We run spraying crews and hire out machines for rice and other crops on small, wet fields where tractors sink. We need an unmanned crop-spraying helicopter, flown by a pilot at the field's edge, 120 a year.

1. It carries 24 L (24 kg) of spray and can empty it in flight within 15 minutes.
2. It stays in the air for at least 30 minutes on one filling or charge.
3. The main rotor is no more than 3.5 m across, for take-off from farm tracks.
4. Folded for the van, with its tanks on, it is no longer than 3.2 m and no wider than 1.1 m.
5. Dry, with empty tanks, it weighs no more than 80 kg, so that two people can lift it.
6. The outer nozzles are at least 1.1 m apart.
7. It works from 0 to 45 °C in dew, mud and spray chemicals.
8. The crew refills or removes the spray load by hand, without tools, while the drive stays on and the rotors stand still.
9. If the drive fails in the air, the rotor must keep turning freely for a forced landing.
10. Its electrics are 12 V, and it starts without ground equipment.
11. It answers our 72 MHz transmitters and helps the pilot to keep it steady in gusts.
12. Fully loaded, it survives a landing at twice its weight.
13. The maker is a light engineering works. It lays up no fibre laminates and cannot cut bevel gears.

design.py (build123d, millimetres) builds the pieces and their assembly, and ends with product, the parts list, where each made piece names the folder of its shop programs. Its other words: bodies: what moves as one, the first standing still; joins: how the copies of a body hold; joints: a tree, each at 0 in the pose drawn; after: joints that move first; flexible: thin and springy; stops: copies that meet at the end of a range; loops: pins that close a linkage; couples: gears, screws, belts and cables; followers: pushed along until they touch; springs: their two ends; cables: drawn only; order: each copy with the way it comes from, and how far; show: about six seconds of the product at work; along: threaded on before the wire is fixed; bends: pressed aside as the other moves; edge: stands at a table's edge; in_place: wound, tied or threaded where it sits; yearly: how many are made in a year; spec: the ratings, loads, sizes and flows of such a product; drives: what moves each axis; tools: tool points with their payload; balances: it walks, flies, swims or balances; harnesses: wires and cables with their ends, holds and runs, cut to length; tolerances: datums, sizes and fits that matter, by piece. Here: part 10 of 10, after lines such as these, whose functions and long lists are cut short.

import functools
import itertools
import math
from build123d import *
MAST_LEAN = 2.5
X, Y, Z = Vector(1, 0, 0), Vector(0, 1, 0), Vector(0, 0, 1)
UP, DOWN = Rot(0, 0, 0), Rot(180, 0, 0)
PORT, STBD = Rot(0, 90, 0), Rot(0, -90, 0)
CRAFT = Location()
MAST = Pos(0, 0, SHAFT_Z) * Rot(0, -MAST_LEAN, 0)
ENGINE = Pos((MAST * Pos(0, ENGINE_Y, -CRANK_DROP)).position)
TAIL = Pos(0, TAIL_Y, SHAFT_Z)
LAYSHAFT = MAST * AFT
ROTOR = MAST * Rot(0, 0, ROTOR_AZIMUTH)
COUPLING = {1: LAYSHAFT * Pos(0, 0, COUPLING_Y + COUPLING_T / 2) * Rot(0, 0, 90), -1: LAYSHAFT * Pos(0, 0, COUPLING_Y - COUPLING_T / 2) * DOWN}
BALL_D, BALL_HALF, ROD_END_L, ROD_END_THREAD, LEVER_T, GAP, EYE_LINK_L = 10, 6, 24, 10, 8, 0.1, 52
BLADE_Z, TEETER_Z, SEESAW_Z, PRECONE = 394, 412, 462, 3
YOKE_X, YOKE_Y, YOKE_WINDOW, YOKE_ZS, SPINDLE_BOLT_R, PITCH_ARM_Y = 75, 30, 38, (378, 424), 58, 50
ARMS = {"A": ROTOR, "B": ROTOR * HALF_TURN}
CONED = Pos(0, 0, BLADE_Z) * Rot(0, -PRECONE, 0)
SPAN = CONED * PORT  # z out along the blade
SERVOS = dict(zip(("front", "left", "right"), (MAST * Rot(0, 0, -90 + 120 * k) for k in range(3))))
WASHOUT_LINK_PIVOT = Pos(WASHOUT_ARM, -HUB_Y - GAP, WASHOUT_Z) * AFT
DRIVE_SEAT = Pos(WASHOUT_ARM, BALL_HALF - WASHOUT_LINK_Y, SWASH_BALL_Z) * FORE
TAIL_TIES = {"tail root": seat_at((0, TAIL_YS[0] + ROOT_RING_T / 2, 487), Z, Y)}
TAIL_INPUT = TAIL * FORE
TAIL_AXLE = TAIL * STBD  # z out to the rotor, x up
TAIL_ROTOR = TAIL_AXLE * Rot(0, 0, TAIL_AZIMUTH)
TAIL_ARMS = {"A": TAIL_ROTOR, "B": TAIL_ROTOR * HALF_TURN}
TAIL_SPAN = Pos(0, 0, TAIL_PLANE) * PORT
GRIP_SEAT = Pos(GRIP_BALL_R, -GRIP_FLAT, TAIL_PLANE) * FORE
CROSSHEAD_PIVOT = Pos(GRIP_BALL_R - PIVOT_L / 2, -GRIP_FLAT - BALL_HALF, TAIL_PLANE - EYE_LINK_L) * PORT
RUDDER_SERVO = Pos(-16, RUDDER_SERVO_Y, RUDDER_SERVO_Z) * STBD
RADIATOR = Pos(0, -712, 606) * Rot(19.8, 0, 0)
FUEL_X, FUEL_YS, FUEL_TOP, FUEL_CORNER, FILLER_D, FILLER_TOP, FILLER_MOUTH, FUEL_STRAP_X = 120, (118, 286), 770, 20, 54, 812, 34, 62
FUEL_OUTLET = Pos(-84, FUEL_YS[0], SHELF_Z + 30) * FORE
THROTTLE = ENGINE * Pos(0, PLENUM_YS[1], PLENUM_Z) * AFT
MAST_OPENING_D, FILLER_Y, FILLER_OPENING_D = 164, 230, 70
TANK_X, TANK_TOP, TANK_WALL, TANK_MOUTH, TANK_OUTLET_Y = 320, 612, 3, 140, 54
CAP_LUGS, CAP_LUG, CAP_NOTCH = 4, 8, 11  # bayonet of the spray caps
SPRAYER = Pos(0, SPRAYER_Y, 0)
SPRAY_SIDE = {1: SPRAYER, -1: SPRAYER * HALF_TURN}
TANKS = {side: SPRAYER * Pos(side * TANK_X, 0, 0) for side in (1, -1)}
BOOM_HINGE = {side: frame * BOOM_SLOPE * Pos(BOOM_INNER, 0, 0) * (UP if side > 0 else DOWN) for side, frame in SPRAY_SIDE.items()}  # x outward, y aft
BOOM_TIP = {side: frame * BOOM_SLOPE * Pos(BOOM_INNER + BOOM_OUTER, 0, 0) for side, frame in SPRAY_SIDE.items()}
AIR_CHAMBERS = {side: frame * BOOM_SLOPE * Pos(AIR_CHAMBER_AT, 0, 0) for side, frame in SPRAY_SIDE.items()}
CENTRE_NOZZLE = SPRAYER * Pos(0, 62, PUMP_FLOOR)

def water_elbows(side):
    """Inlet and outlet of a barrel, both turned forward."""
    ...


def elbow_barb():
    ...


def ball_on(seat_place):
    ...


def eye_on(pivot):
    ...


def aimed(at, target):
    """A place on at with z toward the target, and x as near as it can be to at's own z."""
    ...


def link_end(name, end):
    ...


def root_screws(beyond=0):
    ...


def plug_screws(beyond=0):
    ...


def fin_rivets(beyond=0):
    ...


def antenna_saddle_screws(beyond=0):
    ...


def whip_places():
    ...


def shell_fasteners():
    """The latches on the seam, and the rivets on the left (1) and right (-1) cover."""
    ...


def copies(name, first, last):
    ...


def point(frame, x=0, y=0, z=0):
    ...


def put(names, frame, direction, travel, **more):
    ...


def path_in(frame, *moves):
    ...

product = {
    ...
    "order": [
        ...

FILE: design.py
        {"group": "left servo link", "steps": [
            {"put": ["Servo rod-1"]},
            put(["Rod end-2", "Rod end ball-2"], SERVOS["left"] * link_end("servo", 0), -Z, 15),
            put(["Rod end-3", "Rod end ball-3"], SERVOS["left"] * link_end("servo", 1), -Z, 15),
        ]},
        put("@left servo link", SERVOS["left"], X, 30),
        put("Screw M4x20, thread lock-2", SERVOS["left"], -Y, 23),
        put("Screw M4x20, thread lock-3", SERVOS["left"], X, 23),
        {"group": "right servo link", "steps": [
            {"put": ["Servo rod-2"]},
            put(["Rod end-4", "Rod end ball-4"], SERVOS["right"] * link_end("servo", 0), -Z, 15),
            put(["Rod end-5", "Rod end ball-5"], SERVOS["right"] * link_end("servo", 1), -Z, 15),
        ]},
        put("@right servo link", SERVOS["right"], X, 30),
        put("Screw M4x20, thread lock-4", SERVOS["right"], -Y, 23),
        put("Screw M4x20, thread lock-5", SERVOS["right"], X, 23),
        {"group": "washout", "steps": [
            {"put": ["Washout slider-1"]},
            put("Mast boot-1", ROTOR, -Z, 20),
            put("Washout arm-1", ARMS["A"], -Y, 20),
            put("Pivot bush-2", ARMS["A"], -Y, 12),
            put("Pivot screw, thread lock-2", ARMS["A"], -Y, 17),
            put("Washout arm-2", ARMS["B"], -Y, 20),
            put("Pivot bush-3", ARMS["B"], -Y, 12),
            put("Pivot screw, thread lock-3", ARMS["B"], -Y, 17),
        ]},
        put("@washout", MAST, Z, 120),
        {"group": "washout link A", "steps": [
            {"put": ["Link eye-2"]},
            put("Pivot bush-4", ARMS["A"], Y, 12),
            put("Stud M4x20-2", ARMS["A"], -Z, 15),
            put(["Rod end-6", "Rod end ball-6"], ARMS["A"] * aimed(ball_on(DRIVE_SEAT), eye_on(WASHOUT_LINK_PIVOT)), -Z, 15),
        ]},
        put("@washout link A", ARMS["A"], X, 30),
        put("Pivot screw, thread lock-4", ARMS["A"], Y, 17),
        put("Screw M4x20, thread lock-6", ARMS["A"], -Y, 23),
        {"group": "washout link B", "steps": [
            {"put": ["Link eye-3"]},
            put("Pivot bush-5", ARMS["B"], Y, 12),
            put("Stud M4x20-3", ARMS["B"], -Z, 15),
            put(["Rod end-7", "Rod end ball-7"], ARMS["B"] * aimed(ball_on(DRIVE_SEAT), eye_on(WASHOUT_LINK_PIVOT)), -Z, 15),
        ]},
        put("@washout link B", ARMS["B"], X, 30),
        put("Pivot screw, thread lock-5", ARMS["B"], Y, 17),
        put("Screw M4x20, thread lock-7", ARMS["B"], -Y, 23),
        {"group": "yoke", "steps": [
            {"put": ["Yoke-1"]},
            {"put": ["Teeter bush-1"], "path": path_in(ARMS["A"], 14 * Y, 50 * Z)},
            put("Teeter damper-1", ARMS["A"], Z, 60),
            {"put": ["Teeter bush-2"], "path": path_in(ARMS["B"], 14 * Y, 50 * Z)},
            put("Teeter damper-2", ARMS["B"], Z, 60),
        ]},
        {"group": "holder A", "steps": [
            {"put": ["Blade holder-1"]},
            put("Outer pitch bearing-1", ARMS["A"] * SPAN, -Z, 70),
            put("Inner pitch bearing-1", ARMS["A"] * SPAN, -Z, 20),
        ]},
        {"group": "holder B", "steps": [
            {"put": ["Blade holder-2"]},
            put("Outer pitch bearing-2", ARMS["B"] * SPAN, -Z, 70),
            put("Inner pitch bearing-2", ARMS["B"] * SPAN, -Z, 20),
        ]},
        {"group": "rotor head", "steps": [
            {"put": ["Rotor hub-1"]},
            put(copies("Pin 4x35", 1, 2), ROTOR, -Z, 40),
            put("@yoke", MAST, Z, 120),
            put("Teeter pin-1", ROTOR, Y, 65),
            put("Circlip 12-1", ARMS["A"], Y, 8),
            put("Circlip 12-2", ARMS["B"], Y, 8),
            put("Spindle-1", ARMS["A"] * SPAN, Z, 50),
            put("Spindle bolt-1", ARMS["A"] * CONED * Pos(SPINDLE_BOLT_R, 0, 15), Z, 45),
            put("Lock nut M8-1", ARMS["A"] * CONED * Pos(SPINDLE_BOLT_R, 0, -15) * DOWN, Z, 15),
            put("Spindle collar-1", ARMS["A"] * SPAN, Z, 100),
            put("@holder A", ARMS["A"] * SPAN, Z, 100),
            put(["Thrust bearing race-1", "Thrust bearing shaft washer-1"], ARMS["A"] * SPAN, Z, 100),
            put("Washer 8.4x28-3", ARMS["A"] * SPAN, Z, 10),
            put("Screw M8x16, thread lock-4", ARMS["A"] * SPAN, Z, 19),
            put("Pitch arm-1", ARMS["A"], -Y, 40),
            put(copies("Screw M5x20, thread lock", 1, 2), ARMS["A"] * CONED, -Y, 23),
            put("Mixing lever-1", ARMS["A"], -Y, 20),
            put("Pivot bush-6", ARMS["A"], -Y, 12),
            put("Pivot screw, thread lock-6", ARMS["A"], -Y, 17),
            put("Spindle-2", ARMS["B"] * SPAN, Z, 50),
            put("Spindle bolt-2", ARMS["B"] * CONED * Pos(SPINDLE_BOLT_R, 0, 15), Z, 45),
            put("Lock nut M8-2", ARMS["B"] * CONED * Pos(SPINDLE_BOLT_R, 0, -15) * DOWN, Z, 15),
            put("Spindle collar-2", ARMS["B"] * SPAN, Z, 100),
            put("@holder B", ARMS["B"] * SPAN, Z, 100),
            put(["Thrust bearing race-2", "Thrust bearing shaft washer-2"], ARMS["B"] * SPAN, Z, 100),
            put("Washer 8.4x28-4", ARMS["B"] * SPAN, Z, 10),
            put("Screw M8x16, thread lock-5", ARMS["B"] * SPAN, Z, 19),
            put("Pitch arm-2", ARMS["B"], -Y, 40),
            put(copies("Screw M5x20, thread lock", 3, 4), ARMS["B"] * CONED, -Y, 23),
            put("Mixing lever-2", ARMS["B"], -Y, 20),
            put("Pivot bush-7", ARMS["B"], -Y, 12),
            put("Pivot screw, thread lock-7", ARMS["B"], -Y, 17),
            put("Pivot bush-8", ARMS["A"], X, 12),
            put("Pivot bush-9", ARMS["B"], X, 12),
            put("Seesaw-1", ROTOR * Pos(0, 0, SEESAW_Z), Z, 50),
            put("Pivot screw, thread lock-8", ARMS["A"], X, 17),
            put(["Bearing 6800 inner ring-1", "Bearing 6800 outer ring-1"], ARMS["A"], -Y, 15),
            put("Pivot screw, thread lock-9", ARMS["B"], X, 17),
            put(["Bearing 6800 inner ring-2", "Bearing 6800 outer ring-2"], ARMS["B"], -Y, 15),
            put("Stabilizer bar-1", ROTOR * Pos(0, 0, SEESAW_Z), Y, 600),
            put("Stabilizer arm-1", ARMS["A"], -Y, 420),
            put("Pin 3x20-1", ARMS["A"], Z, 25),
            put("Paddle-1", ARMS["A"], -Y, 90),
            put("Screw M4x25, thread lock-1", ARMS["A"], Z, 28),
            put("Lock nut M4-1", ARMS["A"], -Z, 15),
            put("Stabilizer arm-2", ARMS["B"], -Y, 420),
            put("Pin 3x20-2", ARMS["B"], Z, 25),
            put("Paddle-2", ARMS["B"], -Y, 90),
            put("Screw M4x25, thread lock-2", ARMS["B"], Z, 28),
            put("Lock nut M4-2", ARMS["B"], -Z, 15),
        ]},
        put("@rotor head", MAST, Z, 100),
        put("Mast bolt-1", ROTOR, Y, 58),
        put("Lock nut M8-3", ROTOR, -Y, 15),
        put("Ball post-1", ARMS["A"], -X, 20),
        {"group": "stabilizer link A", "steps": [
            {"put": ["Stabilizer rod-1"]},
            put(["Rod end-8", "Rod end ball-8"], ARMS["A"] * link_end("stabilizer", 0), -Z, 15),
            put(["Rod end-9", "Rod end ball-9"], ARMS["A"] * link_end("stabilizer", 1), -Z, 15),
        ]},
        put("@stabilizer link A", ARMS["A"], -X, 30),
        put("Screw M4x20, thread lock-8", ARMS["A"], -Y, 23),
        put("Screw M4x50, thread lock-1", ARMS["A"], Y, 53),
        {"group": "pitch link A", "steps": [
            {"put": ["Pitch rod-1"]},
            put(["Rod end-10", "Rod end ball-10"], ARMS["A"] * link_end("pitch", 0), -Z, 15),
            put(["Rod end-11", "Rod end ball-11"], ARMS["A"] * link_end("pitch", 1), -Z, 15),
        ]},
        put("@pitch link A", ARMS["A"], -Y, 30),
        put("Screw M4x20, thread lock-9", ARMS["A"], -Y, 23),
        put("Screw M4x20, thread lock-10", ARMS["A"], -Y, 23),
        {"group": "mixer link A", "steps": [
            {"put": ["Mixer rod-1"]},
            put(["Rod end-12", "Rod end ball-12"], ARMS["A"] * link_end("mixer", 0), -Z, 15),
            put(["Rod end-13", "Rod end ball-13"], ARMS["A"] * link_end("mixer", 1), -Z, 15),
        ]},
        put("@mixer link A", ARMS["A"], X, 30),
        put("Screw M4x20, thread lock-11", ARMS["A"], -Y, 23),
        put("Screw M4x20, thread lock-12", ARMS["A"], X, 23),
        put("Ball post-2", ARMS["B"], -X, 20),
        {"group": "stabilizer link B", "steps": [
            {"put": ["Stabilizer rod-2"]},
            put(["Rod end-14", "Rod end ball-14"], ARMS["B"] * link_end("stabilizer", 0), -Z, 15),
            put(["Rod end-15", "Rod end ball-15"], ARMS["B"] * link_end("stabilizer", 1), -Z, 15),
        ]},
        put("@stabilizer link B", ARMS["B"], -X, 30),
        put("Screw M4x20, thread lock-13", ARMS["B"], -Y, 23),
        put("Screw M4x50, thread lock-2", ARMS["B"], Y, 53),
        {"group": "pitch link B", "steps": [
            {"put": ["Pitch rod-2"]},
            put(["Rod end-16", "Rod end ball-16"], ARMS["B"] * link_end("pitch", 0), -Z, 15),
            put(["Rod end-17", "Rod end ball-17"], ARMS["B"] * link_end("pitch", 1), -Z, 15),
        ]},
        put("@pitch link B", ARMS["B"], -Y, 30),
        put("Screw M4x20, thread lock-14", ARMS["B"], -Y, 23),
        put("Screw M4x20, thread lock-15", ARMS["B"], -Y, 23),
        {"group": "mixer link B", "steps": [
            {"put": ["Mixer rod-2"]},
            put(["Rod end-18", "Rod end ball-18"], ARMS["B"] * link_end("mixer", 0), -Z, 15),
            put(["Rod end-19", "Rod end ball-19"], ARMS["B"] * link_end("mixer", 1), -Z, 15),
        ]},
        put("@mixer link B", ARMS["B"], X, 30),
        put("Screw M4x20, thread lock-16", ARMS["B"], -Y, 23),
        put("Screw M4x20, thread lock-17", ARMS["B"], X, 23),
        {"group": "rear hanger", "steps": [
            {"put": ["Rear shaft hanger-1"]},
            put("Hanger sleeve-1", CRAFT, Y, 20),
            put("Needle bearing-1", CRAFT, Y, 20),
        ]},
        {"group": "front hanger", "steps": [
            {"put": ["Front shaft hanger-1"]},
            put("Hanger sleeve-2", CRAFT, Y, 20),
            put("Needle bearing-2", CRAFT, Y, 20),
        ]},
        {"group": "tail body", "steps": [
            {"put": ["Tail body-1"]},
            put("Tail end ring-1", CRAFT, -Z, 100),
            put("Tail keel-1", CRAFT, -Z, 60),
            put("Tail seam strip-1", CRAFT, X, 10),
            put("Tail seam strip-2", CRAFT, -X, 10),
            put("@rear hanger", CRAFT, -Y, 1000),
            put("@front hanger", CRAFT, -Y, 1000),
            put("Tail root ring-1", CRAFT, -Y, 20),
            put(copies("Button screw M4x8", 5, 7), root_screws()[0], Z, 11),
            put(copies("Button screw M4x8", 8, 10), root_screws()[-1], Z, 11),
            put("Tie mount-21", TAIL_TIES["tail root"], Z, 8),
            put(copies("Grommet", 1, 2), CRAFT, -Z, 10),
            put("Antenna saddle-1", CRAFT, Z, 60),
            *(put(screw, place, Z, 15) for screw, place in zip(copies("Tapping screw 2.9x9.5", 11, 14), antenna_saddle_screws())),
            put("Rudder servo saddle-1", CRAFT, -Z, 60),
        ]},
        put("@tail body", CRAFT, Y, 30),
        put(copies("Screw M6x25, thread lock", 1, 6), CRAFT, -Y, 28),
        put("Satellite antenna-1", CRAFT, Z, 20),
        put(copies("Tapping screw 2.9x9.5", 7, 10), CRAFT, Z, 12.5),
        {"group": "open cap", "steps": [
            {"put": ["Open gearbox cap-1"]},
            put(["Bearing 6001 inner ring-3", "Bearing 6001 outer ring-3"], TAIL_AXLE, -Z, 20),
            put("Lip seal 12x22-1", TAIL_AXLE, Z, 10),
            put("Pin 4x32-1", TAIL_AXLE, Z, 37),
        ]},
        {"group": "tail rotor shaft", "steps": [
            {"put": ["Tail rotor shaft-1"]},
            put("Tail bevel pinion-1", TAIL_ROTOR, -Z, 30),
            put("Pin 4x20-2", TAIL_ROTOR, Y, 25),
            put(["Bearing 6001 inner ring-4", "Bearing 6001 outer ring-4"], TAIL_AXLE, -Z, 12),
        ]},
        {"group": "tail shaft", "steps": [
            {"put": ["Tail shaft-1"]},
            put("Sliding sleeve-1", LAYSHAFT, Z, 30),
            put("Pin 5x24-2", LAYSHAFT, X, 29),
        ]},
        {"group": "tail input shaft", "steps": [
            {"put": ["Tail input shaft-1"]},
            put(["Bearing 6001 inner ring-5", "Bearing 6001 outer ring-5"], TAIL_INPUT * Rot(0, 0, MAST_LEAN), -Z, 60),
        ]},
        {"group": "tail input", "steps": [
            {"put": ["Tail end plug-1"]},
            put("@tail input shaft", TAIL_INPUT * Rot(0, 0, MAST_LEAN), Z, 60),  # by a sleeve on the outer ring
            put(["Bearing 6001 inner ring-6", "Bearing 6001 outer ring-6"], TAIL_INPUT * Rot(0, 0, MAST_LEAN), -Z, 30),  # on both rings at once, with shaft and plug on a stepped anvil
            put("Tail bevel wheel-1", TAIL_INPUT * Rot(0, 0, MAST_LEAN), -Z, 20),
            put("Pin 4x20-3", TAIL_INPUT * Rot(0, 0, MAST_LEAN), Y, 25),
            put("@tail shaft", LAYSHAFT, -Z, 40),
        ]},
        {"group": "tail drive", "steps": [
            {"put": ["Tail gearbox-1"]},
            put("@open cap", TAIL_AXLE, Z, 20),
            put(copies("Screw M4x12, thread lock", 1, 4), TAIL_AXLE, Z, 15),
            put("@tail rotor shaft", TAIL_AXLE, -Z, 200),
            put("Blind gearbox cap-1", TAIL, X, 20),
            put(copies("Screw M4x12, thread lock", 5, 8), TAIL * PORT, Z, 15),
            put("@tail input", CRAFT, -Y, 30),
            put(copies("Screw M5x45, thread lock", 1, 4), TAIL, -Y, 48),
        ]},
        {"group": "control lid", "steps": [
            {"put": ["Control lid-1"]},
            put("Lid gasket-1", CRAFT, -Z, 10),
            put("Cable seal-2", CRAFT, -Z, 10),
        ]},
        {"put": ["@control lid"], "path": [[0, 0, 34], [0, 300, 0]]},
        put(copies("Tapping screw 3.9x13", 1, 6), CRAFT, Z, 16),
        put("@tail drive", CRAFT, Y, 1700),
        put("Pin 5x24-3", COUPLING[1], Y, 29),
        {"group": "tail fin", "steps": [
            {"put": ["Left fin half-1"]},
            put("Right fin half-1", CRAFT, -X, 10),
        ]},
        put("@tail fin", CRAFT, Z, 80),
        put(copies("Button screw M4x16", 1, 2), plug_screws()[0], Z, 19),
        put(copies("Button screw M4x16", 3, 4), plug_screws()[-1], Z, 19),
        *(put(rivet, place, Z, 10) for rivet, place in zip(copies("Fin rivet", 1, 2), fin_rivets())),
        {"group": "pitch slider", "steps": [
            {"put": ["Pitch sleeve-1"]},
            put(["Bearing 6902 inner ring-1", "Bearing 6902 outer ring-1"], TAIL_AXLE, Z, 30),
            put("Pitch ring-1", TAIL_AXLE, Z, 30),
            put("Circlip 28-1", TAIL_AXLE, -Z, 10),
            put("Crosshead-1", TAIL_ROTOR, Z, 25),
        ]},
        put("@pitch slider", TAIL_AXLE, Z, 100),
        {"group": "tail holder A", "steps": [
            {"put": ["Tail blade holder-1"]},
            put(["Bearing 688 inner ring-1", "Bearing 688 outer ring-1"], TAIL_ARMS["A"] * TAIL_SPAN, -Z, 10),
            put("Tail bearing spacer-1", TAIL_ARMS["A"] * TAIL_SPAN, Z, 65),
            put(["Bearing 688 inner ring-2", "Bearing 688 outer ring-2"], TAIL_ARMS["A"] * TAIL_SPAN, Z, 55),
        ]},
        {"group": "tail blade A", "steps": [
            {"put": ["Tail blade-1"]},
            put("Tail blade plate-1", TAIL_ARMS["A"], -Z, 10),
            put("Tail blade plate-2", TAIL_ARMS["A"], Z, 10),
            put("Tail blade bush-1", TAIL_ARMS["A"], Z, 15),
        ]},
        {"group": "tail holder B", "steps": [
            {"put": ["Tail blade holder-2"]},
            put(["Bearing 688 inner ring-3", "Bearing 688 outer ring-3"], TAIL_ARMS["B"] * TAIL_SPAN, -Z, 10),
            put("Tail bearing spacer-2", TAIL_ARMS["B"] * TAIL_SPAN, Z, 65),
            put(["Bearing 688 inner ring-4", "Bearing 688 outer ring-4"], TAIL_ARMS["B"] * TAIL_SPAN, Z, 55),
        ]},
        {"group": "tail blade B", "steps": [
            {"put": ["Tail blade-2"]},
            put("Tail blade plate-3", TAIL_ARMS["B"], -Z, 10),
            put("Tail blade plate-4", TAIL_ARMS["B"], Z, 10),
            put("Tail blade bush-2", TAIL_ARMS["B"], Z, 15),
        ]},
        {"group": "tail hub", "steps": [
            {"put": ["Tail hub-1"]},
            put("@tail holder A", TAIL_ARMS["A"] * TAIL_SPAN, Z, 30),
            put("Shim 12x16-1", TAIL_ARMS["A"] * TAIL_SPAN, Z, 50),
            put(["Tail thrust race-1", "Tail thrust shaft washer-1"], TAIL_ARMS["A"] * TAIL_SPAN, Z, 50),
            put("Washer 5.3x14-1", TAIL_ARMS["A"] * TAIL_SPAN, Z, 10),
            put("Screw M5x10, thread lock-1", TAIL_ARMS["A"] * TAIL_SPAN, Z, 13),
            put("@tail blade A", TAIL_ARMS["A"], X, 35),
            put("Screw M5x30, thread lock-4", TAIL_ARMS["A"], -Z, 33),
            put("Lock nut M5-9", TAIL_ARMS["A"], Z, 15),
            put("@tail holder B", TAIL_ARMS["B"] * TAIL_SPAN, Z, 30),
            put("Shim 12x16-2", TAIL_ARMS["B"] * TAIL_SPAN, Z, 50),
            put(["Tail thrust race-2", "Tail thrust shaft washer-2"], TAIL_ARMS["B"] * TAIL_SPAN, Z, 50),
            put("Washer 5.3x14-2", TAIL_ARMS["B"] * TAIL_SPAN, Z, 10),
            put("Screw M5x10, thread lock-2", TAIL_ARMS["B"] * TAIL_SPAN, Z, 13),
            put("@tail blade B", TAIL_ARMS["B"], X, 35),
            put("Screw M5x30, thread lock-5", TAIL_ARMS["B"], -Z, 33),
            put("Lock nut M5-10", TAIL_ARMS["B"], Z, 15),
        ]},
        put("@tail hub", TAIL_AXLE, Z, 30),
        put("Pin 4x20-4", TAIL_ROTOR, Y, 25),
        {"group": "tail link A", "steps": [
            {"put": ["Link eye-4"]},
            put("Pivot bush-10", TAIL_ARMS["A"], X, 12),
            put("Stud M4x20-4", TAIL_ARMS["A"], Z, 15),
            put(["Rod end-20", "Rod end ball-20"], TAIL_ARMS["A"] * aimed(ball_on(GRIP_SEAT), eye_on(CROSSHEAD_PIVOT)), -Z, 15),
        ]},
        put("@tail link A", TAIL_ARMS["A"], -Y, 30),
        put("Pivot screw, thread lock-10", TAIL_ARMS["A"], X, 17),
        put("Screw M4x16, thread lock-4", TAIL_ARMS["A"], -Y, 19),
        {"group": "tail link B", "steps": [
            {"put": ["Link eye-5"]},
            put("Pivot bush-11", TAIL_ARMS["B"], X, 12),
            put("Stud M4x20-5", TAIL_ARMS["B"], Z, 15),
            put(["Rod end-21", "Rod end ball-21"], TAIL_ARMS["B"] * aimed(ball_on(GRIP_SEAT), eye_on(CROSSHEAD_PIVOT)), -Z, 15),
        ]},
        put("@tail link B", TAIL_ARMS["B"], -Y, 30),
        put("Pivot screw, thread lock-11", TAIL_ARMS["B"], X, 17),
        put("Screw M4x16, thread lock-5", TAIL_ARMS["B"], -Y, 19),
        {"group": "tail bracket", "steps": [
            {"put": ["Tail bracket-1"]},
            put("Bellcrank-1", TAIL, -Z, 20),
            put("Pivot bush-12", TAIL, -Z, 12),
            put("Pivot screw, thread lock-12", TAIL, -Z, 17),
            put("Pin 4x20-5", TAIL, -Z, 25),
            put("Receiver-1", TAIL, Z, 20),
            put(copies("Screw M5x12, thread lock", 21, 22), TAIL, -Z, 15),
        ]},
        put("@tail bracket", TAIL, -Z, 30),
        put("Stone guard-1", TAIL, -Z, 20),
        put(copies("Screw M5x20, thread lock", 5, 8), TAIL, -Z, 23),
        put("Whip antenna-1", TAIL * whip_places()[0], Z, 10),
        put("Whip antenna-2", TAIL * whip_places()[1], Z, 10),
        put(["Rudder servo-1", "Rudder servo horn-1"], RUDDER_SERVO, -X, 40),
        put(copies("Screw M4x16, thread lock", 6, 7), RUDDER_SERVO, Z, 19),
        put(copies("Lock nut M4", 3, 4), RUDDER_SERVO, -Z, 15),
        {"group": "rudder rod", "steps": [
            {"put": ["Rudder rod-1"]},
            put("Stud M4x20-6", link_end("rudder", 0) * Pos(0, 0, ROD_END_L - ROD_END_THREAD + 1) * DOWN, Z, 15),
            put("Stud M4x20-7", link_end("rudder", 1) * Pos(0, 0, ROD_END_L - ROD_END_THREAD + 1) * DOWN, Z, 15),
            put(["Rod end-22", "Rod end ball-22"], CRAFT * link_end("rudder", 0), -Z, 15),
            put(["Rod end-23", "Rod end ball-23"], CRAFT * link_end("rudder", 1), -Z, 15),
        ]},
        put("@rudder rod", CRAFT, -Z, 30),

        put("Screw M4x16, thread lock-8", CRAFT, -X, 19),
        put("Screw M4x20, thread lock-18", CRAFT, -Z, 23),
        {"group": "left stay", "steps": [
            {"put": ["Radiator stay-1"]},
            put("Water pump-1", CRAFT, -X, 20),
            put(copies("Screw M5x12, thread lock", 23, 24), CRAFT, X, 15),
        ]},
        put("@left stay", CRAFT, -Y, 60),
        {"group": "right stay", "steps": [
            {"put": ["Radiator stay-2"]},
            put("Recovery tank-1", CRAFT, -X, 20),
            put(copies("Screw M5x12, thread lock", 25, 26), CRAFT, X, 15),
        ]},
        put("@right stay", CRAFT, -Y, 60),
        put(copies("Screw M5x12, thread lock", 27, 28), ENGINE, X, 15),
        put(copies("Screw M5x12, thread lock", 29, 30), ENGINE, -X, 15),
        put("Radiator-1", RADIATOR, Z, 40),
        put(copies("Button screw M5x12", 20, 21), RADIATOR, X, 15),
        put(copies("Button screw M5x12", 22, 23), RADIATOR, -X, 15),
        put("Radiator cover-1", RADIATOR, Z, 30),
        put("Vent hood-1", RADIATOR, Z, 30),
        put(copies("Button screw M5x12", 24, 29), RADIATOR, Z, 15),
        put(["Throttle body-1", "Throttle plate-1"], THROTTLE, Z, 20),
        put("Screw M4x6, thread lock-5", THROTTLE, X, 9),
        put("Screw M4x6, thread lock-6", THROTTLE, -X, 9),
        put("Air cleaner-1", THROTTLE, Z, 16),
        put(copies("Spacer", 1, 2), CRAFT, X, 20),
        put(copies("Spacer", 3, 4), CRAFT, X, 20),
        put("Muffler guard-1", CRAFT, X, 20),
        put(copies("Screw M5x70, thread lock", 1, 2), CRAFT, X, 73),
        put(copies("Lock nut M5", 11, 12), CRAFT, -X, 15),
        put(copies("Spacer", 5, 6), CRAFT, -X, 20),
        put(copies("Spacer", 7, 8), CRAFT, -X, 20),
        put("Muffler guard-2", CRAFT, -X, 20),
        put(copies("Screw M5x70, thread lock", 3, 4), CRAFT, -X, 73),
        put(copies("Lock nut M5", 13, 14), CRAFT, X, 15),
        put("Battery-1", CRAFT, X, 260),
        {"put": ["Battery strap-1"], "in_place": "tied"},
        put(copies("Fuel tank bracket", 1, 2), CRAFT, Z, 200),
        put(copies("Screw M4x6, thread lock", 7, 10), CRAFT, Z, 9),
        {"group": "fuel tank", "steps": [
            {"put": ["Fuel tank-1"]},
            put("Fuel outlet-1", FUEL_OUTLET, Z, 10),
            put("Fuel cap gasket-1", CRAFT, Z, 10),
            put("Fuel cap-1", CRAFT, Z, 20, turn={"at": [0, FILLER_Y, FILLER_TOP], "axis": [0, 0, 1], "angle": 90}),
            put("Vent valve-1", CRAFT, Z, 8),
        ]},
        put("@fuel tank", CRAFT, Z, 40),
        {"put": copies("Fuel tank strap", 1, 2), "in_place": "tied"},
        {"group": "left cover", "steps": [
            {"put": ["Left cover-1"]},
            put("Left front cover clip-1", CRAFT, X, 30),
            put("Left rear cover clip-1", CRAFT, X, 30),
            *(put(rivet, place, Z, 9) for rivet, place in zip(copies("Cover rivet", 1, 7), shell_fasteners()[1])),
        ]},
        put("@left cover", CRAFT, X, 320),
        {"group": "right cover", "steps": [
            {"put": ["Right cover-1"]},
            put("Right front cover clip-1", CRAFT, -X, 30),
            put("Right rear cover clip-1", CRAFT, -X, 30),
            *(put(rivet, place, Z, 9) for rivet, place in zip(copies("Cover rivet", 8, 14), shell_fasteners()[-1])),
        ]},
        put("@right cover", CRAFT, -X, 320),
        *(put(latch, place, Z, 12) for latch, place in zip(copies("Cover latch", 1, 7), shell_fasteners()["latches"])),
        {"group": "left tank stay", "steps": [
            {"put": ["Tank stay-1"]},
            put("Tank seat-1", TANKS[1], Z, 20),
            put(copies("Tank hook", 1, 2), SPRAY_SIDE[1], -X, 20),
            put("Tank lug-1", CRAFT, Z, 20),
        ]},
        {"group": "right tank stay", "steps": [
            {"put": ["Tank stay-2"]},
            put("Tank seat-2", TANKS[-1], Z, 20),
            put(copies("Tank hook", 3, 4), SPRAY_SIDE[-1], -X, 20),
            put("Tank lug-2", CRAFT, Z, 20),
        ]},
        {"group": "left boom", "steps": [
            {"put": ["Boom knuckle-1"]},
            put("Boom arm-1", BOOM_HINGE[1], X, 35),
            put("Nozzle arm-1", BOOM_TIP[1], X, 35),
            put("Nozzle body-1", BOOM_TIP[1], -Z, 15),
            put("Nozzle cap-2", BOOM_TIP[1], -Z, 12),
        ]},
        {"group": "right boom", "steps": [
            {"put": ["Boom knuckle-2"]},
            put("Boom arm-2", BOOM_HINGE[-1], X, 35),
            put("Nozzle arm-2", BOOM_TIP[-1], X, 35),
            put("Nozzle body-2", BOOM_TIP[-1], -Z, 15),
            put("Nozzle cap-3", BOOM_TIP[-1], -Z, 12),
        ]},
        {"group": "pump unit", "steps": [
            {"put": ["Pump bracket-1"]},
            put(copies("Boom clamp half", 1, 2), SPRAYER, Z, 20),
            {"put": ["Centre boom-1"], "path": [[0, 0, 9], [260, 0, 0], [280, 0, -36]]},
            put(copies("Boom clamp half", 3, 4), SPRAYER, Z, 20),
            put(copies("Screw M5x45, thread lock", 5, 8), SPRAYER, Z, 48),
            put(copies("Lock nut M5", 15, 18), SPRAYER, -Z, 15),
            put(copies("Spray pump", 1, 2), SPRAYER, -Z, 20),
            put(copies("Screw M4x10, thread lock", 1, 8), SPRAYER, Z, 13),
            put("Centre nozzle valve-1", CENTRE_NOZZLE, -Z, 20),
            put("Screw M5x10, thread lock-3", CENTRE_NOZZLE, Z, 13),
            put("Pump tub-1", SPRAYER, -Z, 110),
            put(copies("Tapping screw 3.9x13", 7, 10), SPRAYER, Z, 16),
            put("Nozzle cap-1", CENTRE_NOZZLE, -Z, 12),
            put("Air chamber-1", AIR_CHAMBERS[1], X, 250),
            put("Boom fork-1", BOOM_HINGE[1], X, 35),
            put("@left boom", BOOM_HINGE[1], X, 40),
            put("Screw M6x35, thread lock-3", BOOM_HINGE[1], Z, 38),
            put("Lock nut M6-1", BOOM_HINGE[1], -Z, 15),
            put("Air chamber-2", AIR_CHAMBERS[-1], X, 250),
            put("Boom fork-2", BOOM_HINGE[-1], X, 35),
            put("@right boom", BOOM_HINGE[-1], X, 40),
            put("Screw M6x35, thread lock-4", BOOM_HINGE[-1], -Z, 38),
            put("Lock nut M6-2", BOOM_HINGE[-1], Z, 15),
        ]},
        {"put": ["@pump unit"], "path": [[0, 0, -112], [1100, 0, 0]]},
        put(copies("Screw M5x8, thread lock", 1, 4), CRAFT, -Z, 175),
        {"group": "left tank", "steps": [
            {"put": ["Spray tank-1"]},
            put(copies("Tank insert", 1, 4), TANKS[1], -Z, 15),
            {"put": ["@left tank stay"], "path": [[0, 0, -20], [-400, 0, 0]]},
            put(copies("Washer 5.3x14", 3, 6), TANKS[1], -Z, 10),
            put(copies("Screw M5x12, thread lock", 31, 34), TANKS[1], -Z, 15),
            put("Tank outlet-1", TANKS[1], -Z, 20),
            put("Outlet nut-1", TANKS[1], Z, 320),
        ]},
        {"put": ["@left tank"], "path": [[0, 0, 16], [60, 0, 0], [0, 0, 60], [340, 0, 0]]},
        put("Wing screw-1", CRAFT, Y, 19),
        put("Spray cap gasket-1", TANKS[1], Z, 10),
        put("Spray tank cap-1", TANKS[1], Z, 35, turn={"at": point(TANKS[1], z=TANK_TOP), "axis": [0, 0, 1], "angle": 180 / CAP_LUGS}),
        put("Vent valve-2", TANKS[1], Z, 8),
        {"group": "right tank", "steps": [
            {"put": ["Spray tank-2"]},
            put(copies("Tank insert", 5, 8), TANKS[-1], -Z, 15),
            {"put": ["@right tank stay"], "path": [[0, 0, -20], [400, 0, 0]]},
            put(copies("Washer 5.3x14", 7, 10), TANKS[-1], -Z, 10),
            put(copies("Screw M5x12, thread lock", 35, 38), TANKS[-1], -Z, 15),
            put("Tank outlet-2", TANKS[-1], -Z, 20),
            put("Outlet nut-2", TANKS[-1], Z, 320),
        ]},
        {"put": ["@right tank"], "path": [[0, 0, 16], [-60, 0, 0], [0, 0, 60], [-340, 0, 0]]},
        put("Wing screw-2", CRAFT, Y, 19),
        put("Spray cap gasket-2", TANKS[-1], Z, 10),
        put("Spray tank cap-2", TANKS[-1], Z, 35, turn={"at": point(TANKS[-1], z=TANK_TOP), "axis": [0, 0, 1], "angle": 180 / CAP_LUGS}),
        put("Vent valve-3", TANKS[-1], Z, 8),
        {"group": "blade A", "steps": [
            {"put": ["Main blade-1"]},
            put("Blade bush-1", ARMS["A"] * CONED, Z, 35),
            put("Blade weight-1", ARMS["A"] * CONED, -Z, 15),
            {"put": ["Blade tape-1"], "in_place": "wound"},
            put("Blade root plate-1", ARMS["A"] * CONED, Z, 10),
            put("Blade root plate-2", ARMS["A"] * CONED, -Z, 10),
        ]},
        put("@blade A", ARMS["A"] * CONED, X, 80),
        put("Screw M10x55, thread lock-1", ARMS["A"] * CONED, Z, 58),
        put("Lock nut M10-1", ARMS["A"] * CONED, -Z, 20),
        {"group": "blade B", "steps": [
            {"put": ["Main blade-2"]},
            put("Blade bush-2", ARMS["B"] * CONED, Z, 35),
            put("Blade weight-2", ARMS["B"] * CONED, -Z, 15),
            {"put": ["Blade tape-2"], "in_place": "wound"},
            put("Blade root plate-3", ARMS["B"] * CONED, Z, 10),
            put("Blade root plate-4", ARMS["B"] * CONED, -Z, 10),
        ]},
        put("@blade B", ARMS["B"] * CONED, X, 80),
        put("Screw M10x55, thread lock-2", ARMS["B"] * CONED, Z, 58),
        put("Lock nut M10-2", ARMS["B"] * CONED, -Z, 20),
    ],
    "balances": True,
    "tools": [{"on": "Spray tank-1", "at": point(TANKS[1], z=430), "payload_kg": 12}, {"on": "Spray tank-2", "at": point(TANKS[-1], z=430), "payload_kg": 12}],
    "show": [
        {"move": {"left boom fold": 90, "right boom fold": 90, "front servo": -13, "left servo": -13, "right servo": -13, "throttle": -40}, "seconds": 1},
        {"move": {"left boom fold": 0, "right boom fold": 0, "rudder": -16}, "seconds": 1},
        {"move": {"main rotor": 180, "throttle": 35, "front servo": 11, "left servo": 11, "right servo": 11, "rudder": 16}, "seconds": 2, "steady": True},
        {"move": {"main rotor": 360, "front servo": 2, "left servo": 14, "right servo": 11, "rudder": 0}, "seconds": 2, "steady": True},
    ],
    "tolerances": {"together": [["Engine plate", "Clutch housing"], ["Gear case", "Clutch housing"]]},
    "spec": {
        "grams": 72000,
        "volts": 12,
        "use": "vehicle, outdoor",
        "celsius": [0, 45],
        "rpm": 6000,
        "flows": [{"of": "coolant", "bar": 1, "in": point(water_elbows(1)[0] * elbow_barb(), z=-2), "out": point(water_elbows(1)[1] * elbow_barb(), z=-2)}],
    },
}
